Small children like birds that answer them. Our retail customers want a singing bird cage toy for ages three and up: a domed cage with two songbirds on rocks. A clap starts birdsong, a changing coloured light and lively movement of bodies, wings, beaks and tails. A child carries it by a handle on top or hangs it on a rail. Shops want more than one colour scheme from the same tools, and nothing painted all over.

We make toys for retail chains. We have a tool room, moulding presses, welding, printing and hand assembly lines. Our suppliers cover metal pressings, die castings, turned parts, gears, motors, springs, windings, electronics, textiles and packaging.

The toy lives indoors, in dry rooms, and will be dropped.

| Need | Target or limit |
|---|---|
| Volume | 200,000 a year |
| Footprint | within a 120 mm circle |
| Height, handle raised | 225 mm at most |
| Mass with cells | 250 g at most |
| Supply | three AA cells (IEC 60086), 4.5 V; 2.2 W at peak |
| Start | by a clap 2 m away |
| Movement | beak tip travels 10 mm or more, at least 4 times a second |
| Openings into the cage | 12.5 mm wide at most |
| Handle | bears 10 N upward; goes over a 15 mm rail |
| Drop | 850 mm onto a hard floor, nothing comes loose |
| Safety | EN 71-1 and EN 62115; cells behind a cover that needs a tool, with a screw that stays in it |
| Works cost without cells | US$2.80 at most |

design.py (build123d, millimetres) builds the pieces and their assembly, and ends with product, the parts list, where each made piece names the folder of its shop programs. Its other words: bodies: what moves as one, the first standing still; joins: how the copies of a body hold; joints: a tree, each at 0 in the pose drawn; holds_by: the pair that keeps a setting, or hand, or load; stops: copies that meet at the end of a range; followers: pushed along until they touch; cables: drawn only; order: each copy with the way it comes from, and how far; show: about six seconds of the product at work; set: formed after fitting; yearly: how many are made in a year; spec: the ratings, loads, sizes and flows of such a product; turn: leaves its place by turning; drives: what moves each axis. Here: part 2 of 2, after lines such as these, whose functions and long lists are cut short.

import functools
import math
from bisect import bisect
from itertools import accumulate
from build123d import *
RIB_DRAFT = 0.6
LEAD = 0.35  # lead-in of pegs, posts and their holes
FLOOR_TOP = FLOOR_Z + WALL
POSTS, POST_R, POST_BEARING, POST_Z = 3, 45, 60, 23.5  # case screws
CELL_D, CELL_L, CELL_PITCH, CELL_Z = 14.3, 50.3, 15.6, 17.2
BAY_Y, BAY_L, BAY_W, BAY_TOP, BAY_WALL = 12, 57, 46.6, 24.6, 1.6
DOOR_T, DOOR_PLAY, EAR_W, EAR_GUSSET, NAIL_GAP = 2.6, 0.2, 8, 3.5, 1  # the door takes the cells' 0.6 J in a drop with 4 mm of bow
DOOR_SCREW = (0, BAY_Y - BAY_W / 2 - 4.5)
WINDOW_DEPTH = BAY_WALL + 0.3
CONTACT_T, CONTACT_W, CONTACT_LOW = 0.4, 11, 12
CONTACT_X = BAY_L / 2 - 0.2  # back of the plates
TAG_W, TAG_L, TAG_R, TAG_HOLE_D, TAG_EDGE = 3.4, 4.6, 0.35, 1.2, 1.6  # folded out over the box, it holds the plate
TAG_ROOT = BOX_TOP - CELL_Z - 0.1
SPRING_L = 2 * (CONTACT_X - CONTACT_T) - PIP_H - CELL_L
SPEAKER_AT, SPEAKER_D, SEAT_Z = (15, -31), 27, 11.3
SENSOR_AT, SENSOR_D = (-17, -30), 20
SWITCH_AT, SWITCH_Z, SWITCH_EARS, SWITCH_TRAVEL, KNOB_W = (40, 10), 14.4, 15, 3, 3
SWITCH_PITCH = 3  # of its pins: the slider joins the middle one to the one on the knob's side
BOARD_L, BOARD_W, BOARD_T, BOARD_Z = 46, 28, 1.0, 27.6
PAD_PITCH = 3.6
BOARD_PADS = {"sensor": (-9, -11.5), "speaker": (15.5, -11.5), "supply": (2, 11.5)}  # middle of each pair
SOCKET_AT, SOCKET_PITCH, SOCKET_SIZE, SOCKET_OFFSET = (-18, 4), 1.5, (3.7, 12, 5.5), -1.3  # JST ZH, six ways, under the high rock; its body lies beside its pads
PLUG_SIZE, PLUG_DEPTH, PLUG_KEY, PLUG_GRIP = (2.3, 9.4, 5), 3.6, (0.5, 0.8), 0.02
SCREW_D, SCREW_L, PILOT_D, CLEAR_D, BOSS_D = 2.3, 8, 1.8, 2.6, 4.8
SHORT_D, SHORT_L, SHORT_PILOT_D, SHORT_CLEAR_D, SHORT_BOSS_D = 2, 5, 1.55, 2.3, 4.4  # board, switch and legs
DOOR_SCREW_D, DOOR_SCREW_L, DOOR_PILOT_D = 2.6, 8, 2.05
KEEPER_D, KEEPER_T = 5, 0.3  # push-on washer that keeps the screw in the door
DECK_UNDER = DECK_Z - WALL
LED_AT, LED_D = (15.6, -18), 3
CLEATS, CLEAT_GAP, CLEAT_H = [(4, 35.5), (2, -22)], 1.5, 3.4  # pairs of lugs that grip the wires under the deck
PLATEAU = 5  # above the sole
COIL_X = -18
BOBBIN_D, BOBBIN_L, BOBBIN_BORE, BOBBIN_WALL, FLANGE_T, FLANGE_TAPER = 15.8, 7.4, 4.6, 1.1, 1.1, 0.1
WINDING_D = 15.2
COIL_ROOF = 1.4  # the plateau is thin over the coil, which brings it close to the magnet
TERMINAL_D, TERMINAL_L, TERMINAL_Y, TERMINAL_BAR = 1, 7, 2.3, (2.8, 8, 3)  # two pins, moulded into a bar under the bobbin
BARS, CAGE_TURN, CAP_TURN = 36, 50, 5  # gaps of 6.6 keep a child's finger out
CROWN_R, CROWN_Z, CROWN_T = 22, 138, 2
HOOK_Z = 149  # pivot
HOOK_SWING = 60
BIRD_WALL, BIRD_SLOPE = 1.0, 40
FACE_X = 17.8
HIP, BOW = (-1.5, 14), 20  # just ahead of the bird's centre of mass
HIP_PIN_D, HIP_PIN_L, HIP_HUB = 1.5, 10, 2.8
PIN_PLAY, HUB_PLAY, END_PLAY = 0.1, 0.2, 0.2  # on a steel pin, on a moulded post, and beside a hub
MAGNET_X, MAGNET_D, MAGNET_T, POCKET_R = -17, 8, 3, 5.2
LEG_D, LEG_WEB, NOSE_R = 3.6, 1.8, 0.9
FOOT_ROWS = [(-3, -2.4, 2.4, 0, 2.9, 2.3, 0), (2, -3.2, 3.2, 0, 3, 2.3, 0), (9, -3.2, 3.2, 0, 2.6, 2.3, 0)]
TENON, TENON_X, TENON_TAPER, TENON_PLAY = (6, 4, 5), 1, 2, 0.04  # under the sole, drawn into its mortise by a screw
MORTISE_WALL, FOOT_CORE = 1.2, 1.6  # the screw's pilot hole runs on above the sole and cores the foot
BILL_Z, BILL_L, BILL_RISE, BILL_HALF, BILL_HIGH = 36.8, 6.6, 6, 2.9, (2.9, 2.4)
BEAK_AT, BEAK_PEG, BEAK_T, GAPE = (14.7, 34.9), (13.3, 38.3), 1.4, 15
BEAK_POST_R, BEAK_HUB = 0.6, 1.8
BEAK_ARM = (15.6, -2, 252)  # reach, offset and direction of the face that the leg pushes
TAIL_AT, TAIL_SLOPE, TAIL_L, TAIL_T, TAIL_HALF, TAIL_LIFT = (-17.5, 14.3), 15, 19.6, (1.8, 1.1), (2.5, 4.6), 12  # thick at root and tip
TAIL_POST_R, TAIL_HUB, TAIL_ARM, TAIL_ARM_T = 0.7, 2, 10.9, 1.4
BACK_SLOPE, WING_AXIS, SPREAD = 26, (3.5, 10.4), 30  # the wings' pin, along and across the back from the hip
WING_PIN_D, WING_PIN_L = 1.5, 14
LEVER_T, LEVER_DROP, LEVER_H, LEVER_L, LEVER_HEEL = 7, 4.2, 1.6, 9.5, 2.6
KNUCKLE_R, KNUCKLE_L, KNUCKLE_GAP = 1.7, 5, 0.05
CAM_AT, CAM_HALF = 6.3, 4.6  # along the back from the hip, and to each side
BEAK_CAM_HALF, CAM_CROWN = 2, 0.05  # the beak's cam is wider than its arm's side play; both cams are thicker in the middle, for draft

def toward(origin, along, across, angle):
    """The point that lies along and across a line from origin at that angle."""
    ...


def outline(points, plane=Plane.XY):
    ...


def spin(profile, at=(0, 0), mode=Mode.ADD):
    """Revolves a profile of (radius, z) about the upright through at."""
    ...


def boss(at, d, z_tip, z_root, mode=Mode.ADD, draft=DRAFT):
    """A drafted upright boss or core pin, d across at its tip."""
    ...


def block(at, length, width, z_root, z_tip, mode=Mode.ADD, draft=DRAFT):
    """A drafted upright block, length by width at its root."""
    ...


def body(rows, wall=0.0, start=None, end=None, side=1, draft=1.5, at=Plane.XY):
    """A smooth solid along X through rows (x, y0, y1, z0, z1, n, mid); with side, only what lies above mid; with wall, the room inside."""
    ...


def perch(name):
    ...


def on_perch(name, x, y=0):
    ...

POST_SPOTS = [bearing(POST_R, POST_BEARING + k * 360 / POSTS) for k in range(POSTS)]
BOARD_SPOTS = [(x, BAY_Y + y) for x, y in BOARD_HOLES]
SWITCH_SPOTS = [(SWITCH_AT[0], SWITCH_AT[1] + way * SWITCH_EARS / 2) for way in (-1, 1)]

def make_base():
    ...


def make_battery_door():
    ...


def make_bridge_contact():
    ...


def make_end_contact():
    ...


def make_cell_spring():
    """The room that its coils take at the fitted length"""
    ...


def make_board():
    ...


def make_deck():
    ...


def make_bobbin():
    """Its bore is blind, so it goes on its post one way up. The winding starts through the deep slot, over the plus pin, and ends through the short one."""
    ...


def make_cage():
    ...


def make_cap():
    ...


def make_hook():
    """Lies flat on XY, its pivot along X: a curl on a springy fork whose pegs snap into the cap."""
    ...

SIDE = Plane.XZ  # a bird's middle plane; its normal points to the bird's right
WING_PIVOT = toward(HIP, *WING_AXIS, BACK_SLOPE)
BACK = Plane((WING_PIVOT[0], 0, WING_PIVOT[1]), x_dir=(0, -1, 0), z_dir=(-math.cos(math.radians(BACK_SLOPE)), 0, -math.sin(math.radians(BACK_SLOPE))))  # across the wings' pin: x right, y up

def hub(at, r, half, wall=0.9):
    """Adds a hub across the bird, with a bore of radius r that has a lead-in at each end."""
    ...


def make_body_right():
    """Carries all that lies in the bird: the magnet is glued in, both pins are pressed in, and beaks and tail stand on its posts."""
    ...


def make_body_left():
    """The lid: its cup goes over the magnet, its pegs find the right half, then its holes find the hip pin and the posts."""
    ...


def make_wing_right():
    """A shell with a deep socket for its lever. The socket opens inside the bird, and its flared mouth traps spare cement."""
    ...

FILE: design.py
def make_wing_left():
    with BuildPart() as wing:
        add(mirror(make_wing_right(), SIDE, mode=Mode.PRIVATE))
    return wing.part


def make_wing_lever():
    """Turns on the wings' pin (Z) with a long knuckle, which lies beside that of the other lever; its heel rides on the cam of the leg."""
    top, heel, end = LEVER_H - LEVER_DROP, LEVER_HEEL, LEVER_T / 2
    parting = Plane.XY.offset(KNUCKLE_GAP)
    arm = [(heel, -LEVER_DROP), (LEVER_L - LEAD, -LEVER_DROP), (LEVER_L, LEAD - LEVER_DROP), (LEVER_L, top - LEAD), (LEVER_L - LEAD, top), (heel + 0.6, top), (heel - 0.2, top - 0.8)]
    with BuildPart() as lever:
        for z in (-end, end):
            extrude(outline(arm, parting), abs(z - KNUCKLE_GAP), (0, 0, z), taper=RIB_DRAFT)
            extrude(outline([(LEVER_L - 0.7, z), (LEVER_L, z), (LEVER_L, z * 0.9)], Plane.XZ), 2 * LEVER_DROP, both=True, mode=Mode.SUBTRACT)
        extrude(outline([(0.2, -1.2), (heel, top - 0.9), (5.2, top - 0.5), (1, 0.9)], parting), end - KNUCKLE_GAP, (0, 0, 1), taper=RIB_DRAFT)
        r, far = (WING_PIN_D + PIN_PLAY) / 2, KNUCKLE_GAP + KNUCKLE_L
        spin([(0, KNUCKLE_GAP), (KNUCKLE_R, KNUCKLE_GAP), (KNUCKLE_R - 0.05, far - LEAD), (KNUCKLE_R - LEAD, far), (0, far)])
        spin([(0, KNUCKLE_GAP), (r + 0.2, KNUCKLE_GAP), (r, KNUCKLE_GAP + 0.3), (r, far - 0.3), (r + 0.2, far), (0, far)], mode=Mode.SUBTRACT)
    return lever.part


def make_leg():
    """Foot and shank, and inside the bird the fixed horns that work wings, beak and tail. Acetal: tough in a drop, and slippery under its followers."""
    tail_nose = toward(TAIL_AT, TAIL_ARM, TAIL_ARM_T / 2 + NOSE_R, TAIL_SLOPE)
    beak_nose = toward(BEAK_AT, BEAK_ARM[0], BEAK_ARM[1] + NOSE_R + CAM_CROWN, BEAK_ARM[2])
    cam = toward(HIP, CAM_AT, WING_AXIS[1] - LEVER_DROP - NOSE_R, BACK_SLOPE)
    r = LEG_D / 2
    with BuildPart() as leg:
        add(body(FOOT_ROWS, start=(2.5, "dome"), end=(4.5, "dome"), draft=8))
        with BuildSketch(SIDE):  # the shank blends into the foot, and runs on into the hip
            with BuildLine():
                Polyline((r, 4.4), (r, HIP[1] + 0.6), (r - 0.6, HIP[1] + 1.2), (0, HIP[1] + 1.2), (0, 1), (r + 0.6, 1), (r + 0.6, 1.6))
                RadiusArc((r + 0.6, 1.6), (r, 4.4), 7)
            make_face()
        revolve(axis=Axis.Z)
        with BuildSketch(SIDE):
            for path in ([(0, HIP[1]), cam], [HIP, (-3.8, 18.3), (-6.3, 19.3), tail_nose], [(0, HIP[1]), (8, 15.2), (10.5, 18), beak_nose]):
                for a, b in zip(path, path[1:]):
                    SlotCenterPoint(((a[0] + b[0]) / 2, (a[1] + b[1]) / 2), b, 2 * NOSE_R)
        extrude(amount=LEG_WEB / 2, both=True)
        for (x, z), half in ((cam, CAM_HALF), (beak_nose, BEAK_CAM_HALF)):  # the cams of wings and beak, bars with round ends
            with BuildSketch(Plane((x, 0, z))):
                with BuildLine():
                    for way in (-1, 1):
                        Line((NOSE_R + CAM_CROWN, 0), (NOSE_R, way * half))
                        RadiusArc((NOSE_R, way * half), (0, way * (half + NOSE_R)), -way * NOSE_R)
                    Line((0, -half - NOSE_R), (0, half + NOSE_R))
                make_face()
            revolve(axis=Axis((x, 0, z), (0, 1, 0)))
        hub(HIP, (HIP_PIN_D + PIN_PLAY) / 2, HIP_HUB, 1.3)
        block((TENON_X, 0), *TENON[:2], 0, -TENON[2], draft=TENON_TAPER)
        boss((TENON_X, 0), SHORT_PILOT_D, FOOT_CORE, -TENON[2], Mode.SUBTRACT, RIB_DRAFT)
    return leg.part


def bill(way):
    """The upper (1) or lower (-1) half of the bill."""
    high, length = BILL_HIGH[way < 0], BILL_L - 0.5 * (way < 0)
    rows = [(length * t, -BILL_HALF * f, BILL_HALF * f, 0, high * f, 2, 0) for t, f in ((0, 1), (0.3, 0.88), (0.6, 0.64), (0.85, 0.35), (1, 0.12))]
    seam = Plane(Pos(FACE_X, 0, BILL_Z) * Rot(0, -BILL_RISE, 0) * Pos(0, 0, way * 0.1) * Rot(90 - 90 * way, 0, 0))
    back = Plane((FACE_X + 0.02, 0, BILL_Z), z_dir=(1, 0, 0)) if way > 0 else Plane((FACE_X + 0.15, 0, BILL_Z), z_dir=(1, 0, 0.15))
    return body([(-1, *rows[0][1:]), *rows], draft=6, at=seam).split(back)


def make_upper_beak():
    with BuildPart() as beak:
        add(bill(1))
        with BuildSketch(SIDE):  # tang, pressed onto the taper of its post in the head
            Polygon((BEAK_PEG[0], BILL_Z + 0.5), (FACE_X + 0.8, BILL_Z + 0.5), (FACE_X + 0.8, BILL_Z + 2.2), (BEAK_PEG[0], BILL_Z + 2.2), align=None)
        extrude(amount=BEAK_T / 2 + 0.1, both=True)
        hub(BEAK_PEG, BEAK_POST_R, BEAK_HUB)
    return beak.part


def make_lower_beak():
    reach, off, slant = BEAK_ARM
    arm = [(-0.2, off + 1.2), (3, off + 1), (4.5, off), (reach + 0.8, off), (reach + 0.8, off - 1.3), (10, off - 1.6), (7, off - 3.8), (2.5, off - 3.8), (0.2, off - 0.5)]
    with BuildPart() as beak:
        add(bill(-1))
        with BuildSketch(SIDE):  # the arm whose weight shuts the bill
            Polygon((BEAK_AT[0], BEAK_AT[1] - 0.6), (FACE_X + 1.2, BILL_Z - 1.8), (FACE_X + 1.2, BILL_Z - 0.4), (BEAK_AT[0], BEAK_AT[1] + 0.9), align=None)
            add(outline([toward(BEAK_AT, s, n, slant) for s, n in arm[::-1]]))
        extrude(amount=BEAK_T / 2, both=True)
        hub(BEAK_AT, BEAK_POST_R + HUB_PLAY / 2, BEAK_HUB)
    return beak.part


def make_tail():
    """Lies flat on XY, its pivot along Y: a fan behind, which thins toward its end, and ahead the arm that the leg presses down."""
    root, wide = TAIL_HALF
    top = [(-TAIL_L - 0.5, TAIL_T[1] / 2), (-5, TAIL_T[0] / 2), (2, TAIL_T[0] / 2), (7, TAIL_ARM_T / 2), (TAIL_ARM + 1.3, TAIL_ARM_T / 2)]
    edge = [(-TAIL_L + 4, wide), (-5, root), (-3, root), (-2, TAIL_HUB - 0.1), (1.5, TAIL_HUB - 0.1), (6, 1.2), (TAIL_ARM + 0.8, 1.2)]
    with BuildPart() as tail:
        extrude(outline(top + [(x, -z) for x, z in top[::-1]], SIDE), wide + 0.5, both=True, taper=RIB_DRAFT)
        with BuildSketch():
            with BuildLine():
                Polyline(*edge, *((x, -y) for x, y in edge[::-1]))
                ThreePointArc((-TAIL_L + 4, -wide), (-TAIL_L, 0), (-TAIL_L + 4, wide))
            make_face()
        extrude(amount=TAIL_T[0], both=True, mode=Mode.INTERSECT)
        hub((0, 0), TAIL_POST_R + HUB_PLAY / 2, TAIL_HUB)
    return tail.part


# ---------------------------------------------------------------- bought parts
def make_screw(d, length):
    head = 0.95 * d
    with BuildPart() as screw:
        spin([(0, -length), (0.1 * d, -length), (d / 2, 0.8 * d - length), (d / 2, 0), (head, 0), (head, 0.48 * d), (0.63 * d, 0.83 * d), (0, 0.83 * d)])
        with Locations((0, 0, 0.83 * d)), PolarLocations(0, 2, angular_range=180):
            Box(d, 0.22 * d, 0.9 * d, mode=Mode.SUBTRACT)
    return screw.part


def make_round(d, length, chamfer_):
    """A pin or a disc magnet."""
    r = d / 2
    with BuildPart() as pin:
        spin([(0, 0), (r - chamfer_, 0), (r, chamfer_), (r, length - chamfer_), (r - chamfer_, length), (0, length)])
    return pin.part


def make_magnet():
    return make_round(MAGNET_D, MAGNET_T, 0.18)


def make_terminal():
    return make_round(TERMINAL_D, TERMINAL_L, 0.1)


def plug_plan(play=0.0):
    """The plug's outline, with the rib on one side that lets it in one way round."""
    with BuildSketch() as plan:
        Rectangle(PLUG_SIZE[0] + 2 * play, PLUG_SIZE[1] + 2 * play)
        with Locations((PLUG_SIZE[0] / 2, 2 * SOCKET_PITCH)):
            Rectangle(2 * (PLUG_KEY[0] + play), PLUG_KEY[1] + 2 * play)
    return plan.sketch


def make_socket():
    with BuildPart() as socket:
        block((0, 0), *SOCKET_SIZE[:2], 0, SOCKET_SIZE[2], draft=0)
        extrude(Pos(0, 0, SOCKET_SIZE[2]) * plug_plan(-PLUG_GRIP), PLUG_DEPTH, (0, 0, -1), mode=Mode.SUBTRACT)
        with Locations((SOCKET_SIZE[0] / 2, 0, 0.15)), GridLocations(0, SOCKET_PITCH, 1, 6):
            Box(2.6, 0.5, 0.3)  # solder tails
    return socket.part


def make_plug():
    with BuildPart() as plug:
        extrude(plug_plan(), PLUG_SIZE[2])
        block((0, 0), PLUG_SIZE[0] + 0.6, PLUG_SIZE[1] + 1.1, PLUG_SIZE[2] - 0.8, PLUG_SIZE[2], draft=0)
    return plug.part


def make_keeper():
    with BuildPart() as washer:
        spin([(DOOR_SCREW_D / 2, 0), (KEEPER_D / 2, 0), (KEEPER_D / 2, KEEPER_T), (DOOR_SCREW_D / 2, KEEPER_T)])
    return washer.part


def make_cell():
    r = CELL_D / 2
    with BuildPart() as cell:
        spin([(0, 0), (r - 0.4, 0), (r, 0.5), (r, CELL_L - 1.7), (r - 0.4, CELL_L - 1.2), (2.55, CELL_L - 1.2), (2.55, CELL_L), (0, CELL_L)])
    return cell.part


def make_winding():
    barrel, t = BOBBIN_BORE / 2 + BOBBIN_WALL, FLANGE_T + FLANGE_TAPER
    with BuildPart() as winding:
        spin([(barrel, t), (WINDING_D / 2, t), (WINDING_D / 2, BOBBIN_L - t), (barrel, BOBBIN_L - t)])
    return winding.part


def make_speaker():
    r = SPEAKER_D / 2
    with BuildPart() as speaker:
        spin([(0, 1.6), (r - 1.5, 0.5), (r - 1.5, 0), (r, 0), (r, 2), (r - 2, 2.4), (7, 3.6), (7, 6.2), (0, 6.2)])
        with Locations((0, 9.8, 2.9)):
            Box(8, 2.6, 1)  # solder tags
    return speaker.part


def make_sensor():
    with BuildPart() as disc:
        spin([(0, 0), (SENSOR_D / 2, 0), (SENSOR_D / 2, 0.2), (7, 0.2), (7, 0.45), (0, 0.45)])
    return disc.part


def make_led():
    with BuildPart() as led:
        spin([(0, 0), (1.9, 0), (1.9, 1), (LED_D / 2, 1), (LED_D / 2, 3.66), (0, 3.66)])
        with Locations((0, 0, 3.66)):
            Sphere(LED_D / 2, arc_size1=0, align=(Align.CENTER, Align.CENTER, Align.MIN))
        with Locations((-1.25, 0, -2), (1.25, 0, -2)):
            Box(0.5, 0.5, 4)
    return led.part


def make_switch():
    with BuildPart() as case:
        with BuildSketch():
            Rectangle(5.8, SWITCH_EARS + 4.6)
            with Locations((0, -SWITCH_EARS / 2), (0, SWITCH_EARS / 2)):
                Circle(2.2 / 2, mode=Mode.SUBTRACT)
        extrude(amount=0.4)
        block((0, 0), 5.8, 10.2, 0.4, 5.4, draft=0)
        block((0, 0), KNOB_W + 0.2, KNOB_W + SWITCH_TRAVEL + 0.2, 0, 0.4, Mode.SUBTRACT, 0)
        block((0, 0), 4.6, 5.6 + SWITCH_TRAVEL, 0.4, 3.5, Mode.SUBTRACT, 0)
        for k in (-1, 0, 1):
            block((0, SWITCH_PITCH * k), 1.5, 0.5, 5.4, 8.2, draft=0)
    return case.part


def make_switch_knob():
    with BuildPart() as knob:
        block((0, 0), 4.5, 5.6, 0.45, 3.45, draft=0)
        block((0, 0), KNOB_W, KNOB_W, 0.45, -8, draft=0)
    return knob.part


# ---------------------------------------------------------------- places
TURNED = Rot(0, 0, CAP_TURN)
FROM_BELOW = Rot(180, 0, 0)
TAIL_PLACE = Pos(TAIL_AT[0], 0, TAIL_AT[1]) * Rot(0, -TAIL_SLOPE, 0)
LEVER_PLACES = [BACK.location, BACK.location * Rot(0, 180, 0)]  # right, left
HIP_PIN_PLACE = Pos(HIP[0], HIP_PIN_L / 2, HIP[1]) * Rot(90, 0, 0)
WING_PIN_PLACE = BACK.location * Pos(0, 0, -WING_PIN_L / 2)
MAGNET_PLACE = Pos(MAGNET_X, 0, PLATEAU + BIRD_WALL)
COIL_PLACE = Pos(COIL_X, 0, PLATEAU - COIL_ROOF - BOBBIN_L) * Rot(0, 0, 180)
TERMINAL_PLACES = [Pos(-TERMINAL_BAR[0] / 2, way * TERMINAL_Y, -TERMINAL_BAR[2] / 2) * Rot(0, 90, 0) for way in (-1, 1)]  # plus and minus, in the bobbin
LEG_SCREW_PLACE = Pos(TENON_X, 0, -TENON[2] - MORTISE_WALL) * FROM_BELOW
SOCKET_PLACE = Pos(SOCKET_AT[0] + SOCKET_OFFSET, BAY_Y + SOCKET_AT[1], BOARD_Z + BOARD_T)
PLUG_PLACE = SOCKET_PLACE * Pos(0, 0, SOCKET_SIZE[2] - PLUG_DEPTH)
HIGH, LOW = perch("high"), perch("low")


def on_bay_end(end, row, depth=0):
    """Stands on the end wall at +x (1) or -x (-1), on the axis of that row of cells, z into the bay."""
    return Plane((end * (CONTACT_X - depth), BAY_Y + row * CELL_PITCH, CELL_Z), x_dir=(0, -end, 0), z_dir=(-end, 0, 0)).location


MINUS_ENDS = [(-1, -1), (1, 0), (-1, 1)]  # end and row of each cell's spring

if __name__ == "__main__":
    body_left, body_right, wing_left, wing_right = make_body_left(), make_body_right(), make_wing_left(), make_wing_right()
    leg, tail, lever, upper_beak, lower_beak = make_leg(), make_tail(), make_wing_lever(), make_upper_beak(), make_lower_beak()
    bridge, end_contact, spring, cell = make_bridge_contact(), make_end_contact(), make_cell_spring(), make_cell()
    bobbin, winding, terminal, magnet = make_bobbin(), make_winding(), make_terminal(), make_magnet()
    hip_pin, wing_pin = make_round(HIP_PIN_D, HIP_PIN_L, 0.15), make_round(WING_PIN_D, WING_PIN_L, 0.15)
    case_screw, short_screw = make_screw(SCREW_D, SCREW_L), make_screw(SHORT_D, SHORT_L)
    assembly = Compound(children=[
        Location() * make_base(),  # Base-1
        Location() * make_battery_door(),  # Battery door-1
        Location() * make_deck(),  # Deck-1
        Rot(0, 0, CAGE_TURN) * make_cage(),  # Cage-1
        TURNED * Pos(0, 0, CROWN_Z) * make_cap(),  # Cap-1
        TURNED * Pos(0, 0, HOOK_Z) * Rot(90, 0, 0) * make_hook(),  # Hook-1
        HIGH * body_left,  # Cream body left-1
        HIGH * body_right,  # Cream body right-1
        HIGH * wing_left,  # Cream wing left-1
        HIGH * wing_right,  # Cream wing right-1
        HIGH * leg,  # Cream leg-1
        HIGH * TAIL_PLACE * tail,  # Cream tail-1
        LOW * body_left,  # Blue body left-1
        LOW * body_right,  # Blue body right-1
        LOW * wing_left,  # Blue wing left-1
        LOW * wing_right,  # Blue wing right-1
        LOW * leg,  # Blue leg-1
        LOW * TAIL_PLACE * tail,  # Blue tail-1
        *[bird * upper_beak for bird in (HIGH, LOW)],  # Upper beak
        *[bird * lower_beak for bird in (HIGH, LOW)],  # Lower beak
        *[bird * place * lever for bird in (HIGH, LOW) for place in LEVER_PLACES],  # Wing lever
        *[bird * HIP_PIN_PLACE * hip_pin for bird in (HIGH, LOW)],  # Hip pin
        *[bird * WING_PIN_PLACE * wing_pin for bird in (HIGH, LOW)],  # Wing pin
        *[bird * MAGNET_PLACE * magnet for bird in (HIGH, LOW)],  # Magnet
        *[bird * COIL_PLACE * bobbin for bird in (HIGH, LOW)],  # Bobbin
        *[bird * COIL_PLACE * winding for bird in (HIGH, LOW)],  # Coil
        *[bird * COIL_PLACE * place * terminal for bird in (HIGH, LOW) for place in TERMINAL_PLACES],  # Coil terminal
        Pos(*LED_AT, DECK_UNDER - 1.8) * make_led(),  # LED-1
        Pos(0, BAY_Y, BOARD_Z) * make_board(),  # Sound board-1
        SOCKET_PLACE * make_socket(),  # Deck socket-1
        PLUG_PLACE * make_plug(),  # Deck plug-1
        Pos(*SPEAKER_AT, SEAT_Z) * make_speaker(),  # Speaker-1
        Pos(*SENSOR_AT, SEAT_Z) * make_sensor(),  # Sound sensor-1
        Pos(*SWITCH_AT, SWITCH_Z) * make_switch(),  # Power switch-1
        Pos(SWITCH_AT[0], SWITCH_AT[1] + SWITCH_TRAVEL / 2, SWITCH_Z) * make_switch_knob(),  # Switch knob-1
        *[on_bay_end(end, end / 2) * bridge for end in (1, -1)],  # Bridge contact
        *[on_bay_end(end, -end) * end_contact for end in (1, -1)],  # End contact
        *[on_bay_end(end, row, CONTACT_T) * spring for end, row in MINUS_ENDS],  # Cell spring
        *[on_bay_end(end, row, CONTACT_T + SPRING_L) * cell for end, row in MINUS_ENDS],  # Cell
        *[Pos(*at, POST_Z - 1.5) * FROM_BELOW * case_screw for at in POST_SPOTS],  # Case screw
        *[Pos(*at, BOARD_Z + BOARD_T) * short_screw for at in BOARD_SPOTS],  # Short screw
        *[Pos(*at, SWITCH_Z + 0.4) * short_screw for at in SWITCH_SPOTS],  # Short screw
        *[bird * LEG_SCREW_PLACE * short_screw for bird in (HIGH, LOW)],  # Short screw
        Pos(*DOOR_SCREW, FLOOR_TOP - DOOR_T) * FROM_BELOW * make_screw(DOOR_SCREW_D, DOOR_SCREW_L),  # Door screw-1
        Pos(*DOOR_SCREW, FLOOR_TOP - KEEPER_T - 0.15) * make_keeper(),  # Retaining washer-1
    ])


# ---------------------------------------------------------------- product
ORANGE, RED = "#fb560c plastic", "#cf1518 plastic"
BIRDS = {"high": ("Cream", "#fbd2a4 plastic", 1), "low": ("Blue", "#0fa6d6 plastic", 2)}  # name, colour, number of its shared pieces
UP, DOWN = [0, 0, 1], [0, 0, -1]
WIRE_D = 0.8  # 30 AWG, 0.8 A


def point(place, x, y, z):
    return list((place * Pos(x, y, z)).position)


def heading(place, x, y, z):
    return list((place * Pos(x, y, z)).position - place.position)

def moulded(folder, finish, material="ABS"):
    return {"folder": folder, "material": material, "finish": finish}


def pad(name, way):
    """Where a wire lies on one of a pair of the board's pads."""
    x, y = BOARD_PADS[name]
    return [x + way * PAD_PITCH / 2, BAY_Y + y, BOARD_Z + BOARD_T + WIRE_D / 2]


def wire(colour, *stations):
    return {"d": WIRE_D, "finish": colour + " plastic", "through": [["frame", list(at), list(way)] for at, way in stations]}


def bird_pieces(name):
    colour, finish, _ = BIRDS[name]
    return {f"{colour} {piece}": moulded(piece.replace(" ", "_"), finish, "acetal (POM)" if piece == "leg" else "ABS")
            for piece in ("body left", "body right", "wing left", "wing right", "leg", "tail")}


def bird_bodies(name):
    c, _, n = BIRDS[name]
    return {f"{name} bird": [f"{c} body right-1", f"{c} body left-1", f"Upper beak-{n}", f"Hip pin-{n}", f"Wing pin-{n}", f"Magnet-{n}"],
            f"{name} right wing": [f"Wing lever-{2 * n - 1}", f"{c} wing right-1"], f"{name} left wing": [f"Wing lever-{2 * n}", f"{c} wing left-1"],
            f"{name} beak": [f"Lower beak-{n}"], f"{name} tail": [f"{c} tail-1"]}


def bird_joins(name):
    """The halves are welded by ultrasound in a shear joint at each peg, so no solvent comes near a pivot. They shut the magnet in, which is bedded in epoxy.
    The wings are cemented in their sockets while the bird is held bowed."""
    c, _, n = BIRDS[name]
    right = f"{c} body right-1"
    return [[f"{c} body left-1", right, "weld"], [f"Magnet-{n}", right, "glue"], *[[f"{piece}-{n}", right, "press"] for piece in ("Hip pin", "Wing pin", "Upper beak")],
            [f"{c} wing right-1", f"Wing lever-{2 * n - 1}", "glue"], [f"{c} wing left-1", f"Wing lever-{2 * n}", "glue"],
            [f"Bobbin-{n}", "Deck-1", "glue"], [f"Coil-{n}", f"Bobbin-{n}", "linked"], *[[f"Bobbin-{n}", f"Coil terminal-{2 * n - k}", "overmould"] for k in (1, 0)]]


def bird_joints(name):
    place, bird = perch(name), f"{name} bird"
    left, ridge = (0, 1, 0), toward((0, 0), 1, 0, BACK_SLOPE)

    def hinge(joint, on, moves, at, axis, travel):
        return {"name": f"{name} {joint}", "type": "hinge", "on": on, "moves": moves, "at": point(place, at[0], 0, at[1]), "axis": heading(place, *axis), "range": [0, travel]}

    return [hinge("bow", "frame", bird, HIP, left, BOW),
            hinge("left wing", bird, f"{name} left wing", WING_PIVOT, (ridge[0], 0, ridge[1]), SPREAD),
            hinge("right wing", bird, f"{name} right wing", WING_PIVOT, (-ridge[0], 0, -ridge[1]), SPREAD),
            hinge("beak", bird, f"{name} beak", BEAK_AT, left, GAPE),
            hinge("tail", bird, f"{name} tail", TAIL_AT, left, TAIL_LIFT)]


def bird_followers(name):
    """As the body bows round the fixed leg, the leg's horns lift these; their own weight brings them back."""
    c, _, n = BIRDS[name]
    riders = {"right wing": f"Wing lever-{2 * n - 1}", "left wing": f"Wing lever-{2 * n}", "beak": f"Lower beak-{n}", "tail": f"{c} tail-1"}
    return [{"joint": f"{name} {joint}", "between": [copy, f"{c} leg-1"], "toward": -1} for joint, copy in riders.items()]


def put(copies, way, travel):
    return {"put": copies if isinstance(copies, list) else [copies], "from": list(way), "travel": travel}


def bird_order(name):
    c, _, n = BIRDS[name]
    place, ridge = perch(name), toward((0, 0), 1, 0, BACK_SLOPE)
    left, right, along = heading(place, 0, 1, 0), heading(place, 0, -1, 0), heading(place, ridge[0], 0, ridge[1])
    return [{"group": f"{name} wing hinge", "steps": [{"put": [f"Wing pin-{n}"]}, put(f"Wing lever-{2 * n - 1}", [-v for v in along], 8), put(f"Wing lever-{2 * n}", along, 8)]},
            {"group": f"{name} songbird", "steps": [
                {"put": [f"{c} body right-1"]}, put(f"Magnet-{n}", left, 15),
                put(f"Hip pin-{n}", left, 15), put(f"{c} tail-1", left, 15), put(f"Upper beak-{n}", left, 15), put(f"Lower beak-{n}", left, 15),
                put(f"{c} leg-1", left, 15), put(f"@{name} wing hinge", left, 20), put(f"{c} body left-1", left, 20),
                put(f"{c} wing left-1", left, 10), put(f"{c} wing right-1", right, 10)]},
            {"group": f"{name} coil", "steps": [
                {"put": [f"Coil terminal-{2 * n - k}" for k in (1, 0)]}, put(f"Bobbin-{n}", heading(place, 1, 0, 0), 8),  # moulded over them
                {"put": [f"Coil-{n}"], "in_place": "wound"}]}]


def threaded(spots, first, last):
    """Stations through these spots, each heading from the one before to the one after."""
    spots = [Vector(at) for at in spots]
    return list(zip(spots, [Vector(first), *((b - a).normalized() for a, b in zip(spots, spots[2:])), Vector(last)]))


def deck_wires(pins, colours, z, turns, route, ends, last):
    """A pair from the plug to the deck. Its slack, which lets the deck be lifted off the base, lies in a loop at z inside the high rock, far from the screw posts."""
    wires = []
    for way, pin, colour, end in zip((-1, 1), pins, colours, ends):
        start = point(PLUG_PLACE, 0, (pin - 3.5) * SOCKET_PITCH, PLUG_SIZE[2])
        loop = [(*toward(on_perch("high", COIL_X), 9 + way * WIRE_D / 2, 0, turn), z) for turn in turns]
        wires.append(wire(colour, *threaded([start, *loop, *((x, y + way * WIRE_D / 2, h) for x, y, h in route), *end], UP, last)))
    return wires


def terminals(name):
    """The ways onto a coil's plus and minus pin."""
    return [[point(perch(name) * COIL_PLACE * place, 0, 0, TERMINAL_L + out) for out in (2, 0)] for place in TERMINAL_PLACES]


def winding_ends(name):
    """Start and end of the winding, led through the flange, wrapped on their pins and soldered."""
    place = perch(name) * COIL_PLACE
    return [{"d": 0.14, "finish": "copper", "through": [["frame", point(place, x, way * TERMINAL_Y, z), DOWN] for z in (FLANGE_T + FLANGE_TAPER, (TERMINAL_D - TERMINAL_BAR[2]) / 2)]}
            for way, x in ((-1, 4.2), (1, 5.5))]


def cleat(k):
    return (*CLEATS[k], DECK_UNDER - 1.4)


def front_wires(name, colour, ends):
    """A pair that runs forward over the edge of the battery box and down to its part."""
    edge = BAY_Y - BAY_W / 2
    return [wire(colour, (pad(name, way), (0, -1, 0)), ((pad(name, way)[0], edge, pad(name, way)[2]), (0, -1, 0)), (end, (0, -0.5, -0.87))) for way, end in zip((-1, 1), ends)]


TAG_X, TAG_Z = CONTACT_X + TAG_R + TAG_L - TAG_EDGE, CELL_Z + TAG_ROOT + TAG_R + CONTACT_T + WIRE_D / 2
PIN_Z = SWITCH_Z + 8.2
# Supply: 4.5 V from three AA cells, 0.5 A at peak. Plus runs through the power switch, which cuts everything, to the board's polarity guard and fuse.
# Each coil (27 ohms, 0.16 A) hangs on a transistor of its own with a flyback diode, by a yellow and an orange wire.
# The speaker (8 ohms, 0.25 W) hangs on a third transistor by green wires, the LED (15 mA) on a fourth by a blue (anode) and a grey one.
# The piezo sensor reaches the trigger stages by white wires. There is no brake and no encoder: the chip times the pulses.
# The six wires of the deck end in one keyed plug (1 A a pin), so deck and base are wired and tested apart.
# Those that stay in the base are soldered, and tacked with glue beside their pads; soldering is no step of the order
CABLES = [
    wire("red", ((TAG_X, BAY_Y - CELL_PITCH, TAG_Z), (1, 0, 0)), ((*SWITCH_AT, PIN_Z), (0, 0.5, -0.87))),
    wire("red", ((SWITCH_AT[0], SWITCH_AT[1] + SWITCH_PITCH, PIN_Z), (0, 0.3, 0.95)), ((36, 22, 28.4), (-0.7, 0.7, 0)), ((22, 29, 27.6), (-1, 0.1, 0)), ((10, 29.5, 28), (-1, 0, 0.1)), (pad("supply", 1), (0, -1, 0))),
    wire("black", ((-TAG_X, BAY_Y + CELL_PITCH, TAG_Z), (0.95, 0, 0.3)), ((-22, 29, 27.6), (1, 0, 0)), ((-6, 29.5, 28), (1, 0, 0.1)), (pad("supply", -1), (0, -1, 0))),
    *deck_wires((4, 3), ("yellow", "orange"), 44, (0, -60, -120, -180), [], terminals("high"), heading(HIGH, 1, 0, 0)),
    *deck_wires((5, 6), ("yellow", "orange"), 41.5, (0, -60, -120, -180, -235), [(-23, 23, 35), (-17, 28, 29.8), (-6, 35, 29.8), cleat(0), (15, 34.5, 29.8), (25, 29, 29.8)],
                terminals("low"), heading(LOW, 1, 0, 0)),
    *winding_ends("high"), *winding_ends("low"),
    *front_wires("sensor", "white", [(SENSOR_AT[0], SENSOR_AT[1] + 2, SEAT_Z + 0.6), (SENSOR_AT[0] + 5.5, SENSOR_AT[1] + 6.3, SEAT_Z + 0.4)]),
    *front_wires("speaker", "green", [(SPEAKER_AT[0] + way * 3, SPEAKER_AT[1] + 10, SEAT_Z + 3.6) for way in (-1, 1)]),
    *deck_wires((2, 1), ("blue", "grey"), 39, (110, 170, 230, 280), [(-15, -5, 35), (-11, -14, 29.8), (-5, -21, 29.8), cleat(1), (10, -22, 28.5)],
                [[(LED_AT[0] + way * 1.25, LED_AT[1] - 0.4, DECK_UNDER - 5)] for way in (1, -1)], (0, 1, 0)),
]

product = {
    "name": "Singing bird cage toy",
    "yearly": 200000,
    "pieces": {
        "Base": moulded("base", ORANGE), "Battery door": moulded("battery_door", ORANGE), "Deck": moulded("deck", ORANGE),
        "Cage": moulded("cage", "#f3f1f6 plastic"), "Cap": moulded("cap", ORANGE), "Hook": moulded("hook", ORANGE),
        **bird_pieces("high"), **bird_pieces("low"),
        "Upper beak": moulded("upper_beak", RED), "Lower beak": moulded("lower_beak", RED), "Wing lever": moulded("wing_lever", "black plastic"),
        "Bobbin": moulded("bobbin", "#f3f1f6 plastic", "PBT-GF30"),  # keeps its pins while they are soldered; glued to the deck with epoxy
        "Bridge contact": {"folder": "bridge_contact", "material": "brass C260", "finish": "nickel", "set": True},
        "End contact": {"folder": "end_contact", "material": "brass C260", "finish": "nickel", "set": True},
        "Cell spring": {"folder": "cell_spring", "material": "spring steel", "finish": "nickel"},
        "Sound board": {"folder": "board", "material": "FR4", "finish": "green plastic"},
        "Hip pin": {"bought": f"ISO2338 {HIP_PIN_D}x{HIP_PIN_L}"},
        "Wing pin": {"bought": f"ISO2338 {WING_PIN_D}x{WING_PIN_L}"},
        "Magnet": {"bought": f"MAGNET {MAGNET_D}x{MAGNET_T}"},  # put in unmagnetised; a fixture that takes the welded bird one way only then magnetises it, north down
        "Coil": {"bought": "enamelled copper wire 0.14 mm, coil of 700 turns, 27 ohm, 4.5 V", "material": "copper", "finish": "copper", "grams": 3.4},
        "Coil terminal": {"bought": f"tinned brass terminal pin {TERMINAL_D} x {TERMINAL_L}", "material": "brass", "finish": "tin"},
        "Deck socket": {"bought": "JST ZH socket B6B-ZR-SM4-TF, 6 ways, 1 A", "material": "PA6", "finish": "white plastic", "grams": 0.3},
        "Deck plug": {"bought": "JST ZH plug ZHR-6 with crimp contacts, 6 ways, 1 A", "material": "PA6", "finish": "white plastic", "grams": 0.15},
        "LED": {"bought": f"LED {LED_D}", "finish": "clear"},
        "Speaker": {"bought": "speaker 27 mm 8 ohm 0.25 W", "finish": "zinc steel", "grams": 5},
        "Sound sensor": {"bought": "piezo disc sound sensor 20 mm", "material": "brass", "finish": "brass", "grams": 0.8},
        "Power switch": {"bought": "slide switch SS12F15 0.5 A 50 V", "finish": "zinc steel", "grams": 0.7},
        "Switch knob": {"bought": "slide switch SS12F15 0.5 A 50 V", "finish": "black plastic", "grams": 0.2},
        "Cell": {"bought": "CELL AA", "grams": 23},
        "Case screw": {"bought": f"TAPPING {SCREW_D}x{SCREW_L}"},
        "Short screw": {"bought": f"TAPPING {SHORT_D}x{SHORT_L}"},
        "Door screw": {"bought": f"TAPPING {DOOR_SCREW_D}x{DOOR_SCREW_L}"},
        "Retaining washer": {"bought": f"push-on retaining washer for a {DOOR_SCREW_D} mm screw, {KEEPER_D} x {KEEPER_T}", "material": "PA6", "finish": "white plastic"},  # its bore grips the thread and is drawn at the thread's size
    },
    "bodies": {"frame": ["Base-1"], "hook": ["Hook-1"], "knob": ["Switch knob-1"], **bird_bodies("high"), **bird_bodies("low")},
    "joins": [
        # the tabs of the cage are stiff: its lowest ring gives as they pass the deck; the base's ribs then lock them
        ["Cage-1", "Deck-1", "snap"], ["Cap-1", "Cage-1", "snap"], ["Hook-1", "Cap-1", "snap"],
        ["LED-1", "Deck-1", "glue"], ["Speaker-1", "Base-1", "glue"], ["Sound sensor-1", "Base-1", "glue"],
        ["Deck socket-1", "Sound board-1", "solder"], ["Deck plug-1", "Deck socket-1", "press"],
        *[[f"{kind} contact-{n}", "Base-1", "stake"] for kind in ("Bridge", "End") for n in (1, 2)],  # the tag is folded over, not upset
        ["Cell spring-1", "Bridge contact-2", "solder"], ["Cell spring-2", "Bridge contact-1", "solder"], ["Cell spring-3", "End contact-2", "solder"],
        *bird_joins("high"), *bird_joins("low")],
    "joints": [
        *bird_joints("high"), *bird_joints("low"),
        # the hand or rail that carries the toy holds the hook upright; let go, it falls to either stop
        {"name": "hook swing", "type": "hinge", "on": "frame", "moves": "hook", "at": [0, 0, HOOK_Z], "axis": heading(TURNED, 1, 0, 0), "range": [-HOOK_SWING, HOOK_SWING], "holds_by": "hand"},
        {"name": "power", "type": "slide", "on": "frame", "moves": "knob", "at": [*SWITCH_AT, SWITCH_Z], "axis": [0, -1, 0], "range": [0, SWITCH_TRAVEL], "holds_by": ["Switch knob-1", "Power switch-1"]}],
    "stops": [{"joint": "hook swing", "at": way * HOOK_SWING, "between": ["Hook-1", "Cap-1"]} for way in (-1, 1)]
    + [{"joint": "power", "at": at, "between": ["Switch knob-1", "Power switch-1"]} for at in (0, SWITCH_TRAVEL)]
    + [{"joint": f"{name} bow", "at": at, "between": [f"{c} body right-1", other]} for name, (c, _, _) in BIRDS.items() for at, other in ((0, "Deck-1"), (BOW, f"{c} leg-1"))],
    "followers": [*bird_followers("high"), *bird_followers("low")],
    # 110 ampere-turns repel the magnet with 0.075 N at rest, on an arm of 15.5 mm: that is peak. Rated is what is left at the end of the bow,
    # where weight, followers and friction ask 0.00025. Each magnet lies north down; with plus on the start of its winding, a coil has north on top.
    "drives": [{"joint": f"{name} bow", "by": [f"Coil-{n}", f"Magnet-{n}"], "rated": 0.00032, "peak": 0.0011, "speed": 200} for name, (_, _, n) in BIRDS.items()],
    "cables": CABLES,
    "order": [
        *bird_order("high"), *bird_order("low"),
        *[{"group": f"sprung contact {n}", "steps": [{"put": [plate]}, put(f"Cell spring-{n}", (-end, 0, 0), 10)]}
          for n, ((end, _), plate) in enumerate(zip(MINUS_ENDS, ("Bridge contact-2", "Bridge contact-1", "End contact-2")), 1)],
        {"group": "hanger", "steps": [{"put": ["Cap-1"]}, put("Hook-1", UP, 10)]},  # the hook is tilted in, one peg after the other
        {"group": "aviary", "steps": [
            {"put": ["Deck-1"]}, put("@high coil", DOWN, 40), put("@low coil", DOWN, 25), put("LED-1", DOWN, 15),
            put("@low songbird", UP, 30), put("@high songbird", UP, 30), put(["Short screw-5", "Short screw-6"], DOWN, 30), put("Cage-1", UP, 80), put("@hanger", UP, 15)]},
        {"group": "board", "steps": [{"put": ["Sound board-1"]}, put("Deck socket-1", UP, 5)]},
        {"put": ["Base-1"]},
        *[put(f"@sprung contact {n}", DOWN, 35) for n in (1, 2, 3)], put("End contact-1", DOWN, 35),
        put("Speaker-1", UP, 30), put("Sound sensor-1", UP, 30), put(["Power switch-1", "Switch knob-1"], UP, 35), put("@board", UP, 15),
        put([f"Short screw-{n}" for n in (1, 2, 3, 4)], UP, 30),
        put("Deck plug-1", UP, 10), put("@aviary", UP, 20), put([f"Case screw-{n}" for n in (1, 2, 3)], DOWN, 35),
        put([f"Cell-{n}" for n in (1, 2, 3)], DOWN, 30),
        {"group": "door", "steps": [{"put": ["Battery door-1"]}, put("Retaining washer-1", UP, 5)]},
        {**put("@door", (0, -0.94, -0.34), 15), "turn": {"at": [0, BAY_Y + BAY_W / 2 + WINDOW_DEPTH - 0.1, FLOOR_TOP], "axis": [1, 0, 0], "angle": 20}},
        put("Door screw-1", DOWN, 15)],
    "show": [
        {"light": True, "seconds": 0.4},
        {"move": {"low bow": BOW}, "seconds": 0.5}, {"move": {"low bow": 0, "high bow": BOW}, "seconds": 0.5},
        {"move": {"low bow": BOW, "high bow": 0}, "seconds": 0.5}, {"move": {"low bow": 0, "high bow": BOW}, "seconds": 0.5}, {"move": {"high bow": 0}, "seconds": 0.4},
        {"move": {"low bow": BOW, "high bow": BOW}, "seconds": 0.4}, {"move": {"low bow": 0, "high bow": 0}, "seconds": 0.4},
        {"move": {"low bow": BOW, "high bow": BOW, "hook swing": HOOK_SWING}, "seconds": 0.8},
        {"move": {"low bow": 0, "high bow": 0, "hook swing": -HOOK_SWING}, "seconds": 1}, {"move": {"hook swing": 0}, "seconds": 0.6}],
    "spec": {"size": [109, 109, 203], "grams": 231, "volts": 4.5, "watts": 2.2, "use": "toy", "drop_mm": 850, "loads": [{"on": "Hook-1", "newtons": 10, "way": UP}]},
}
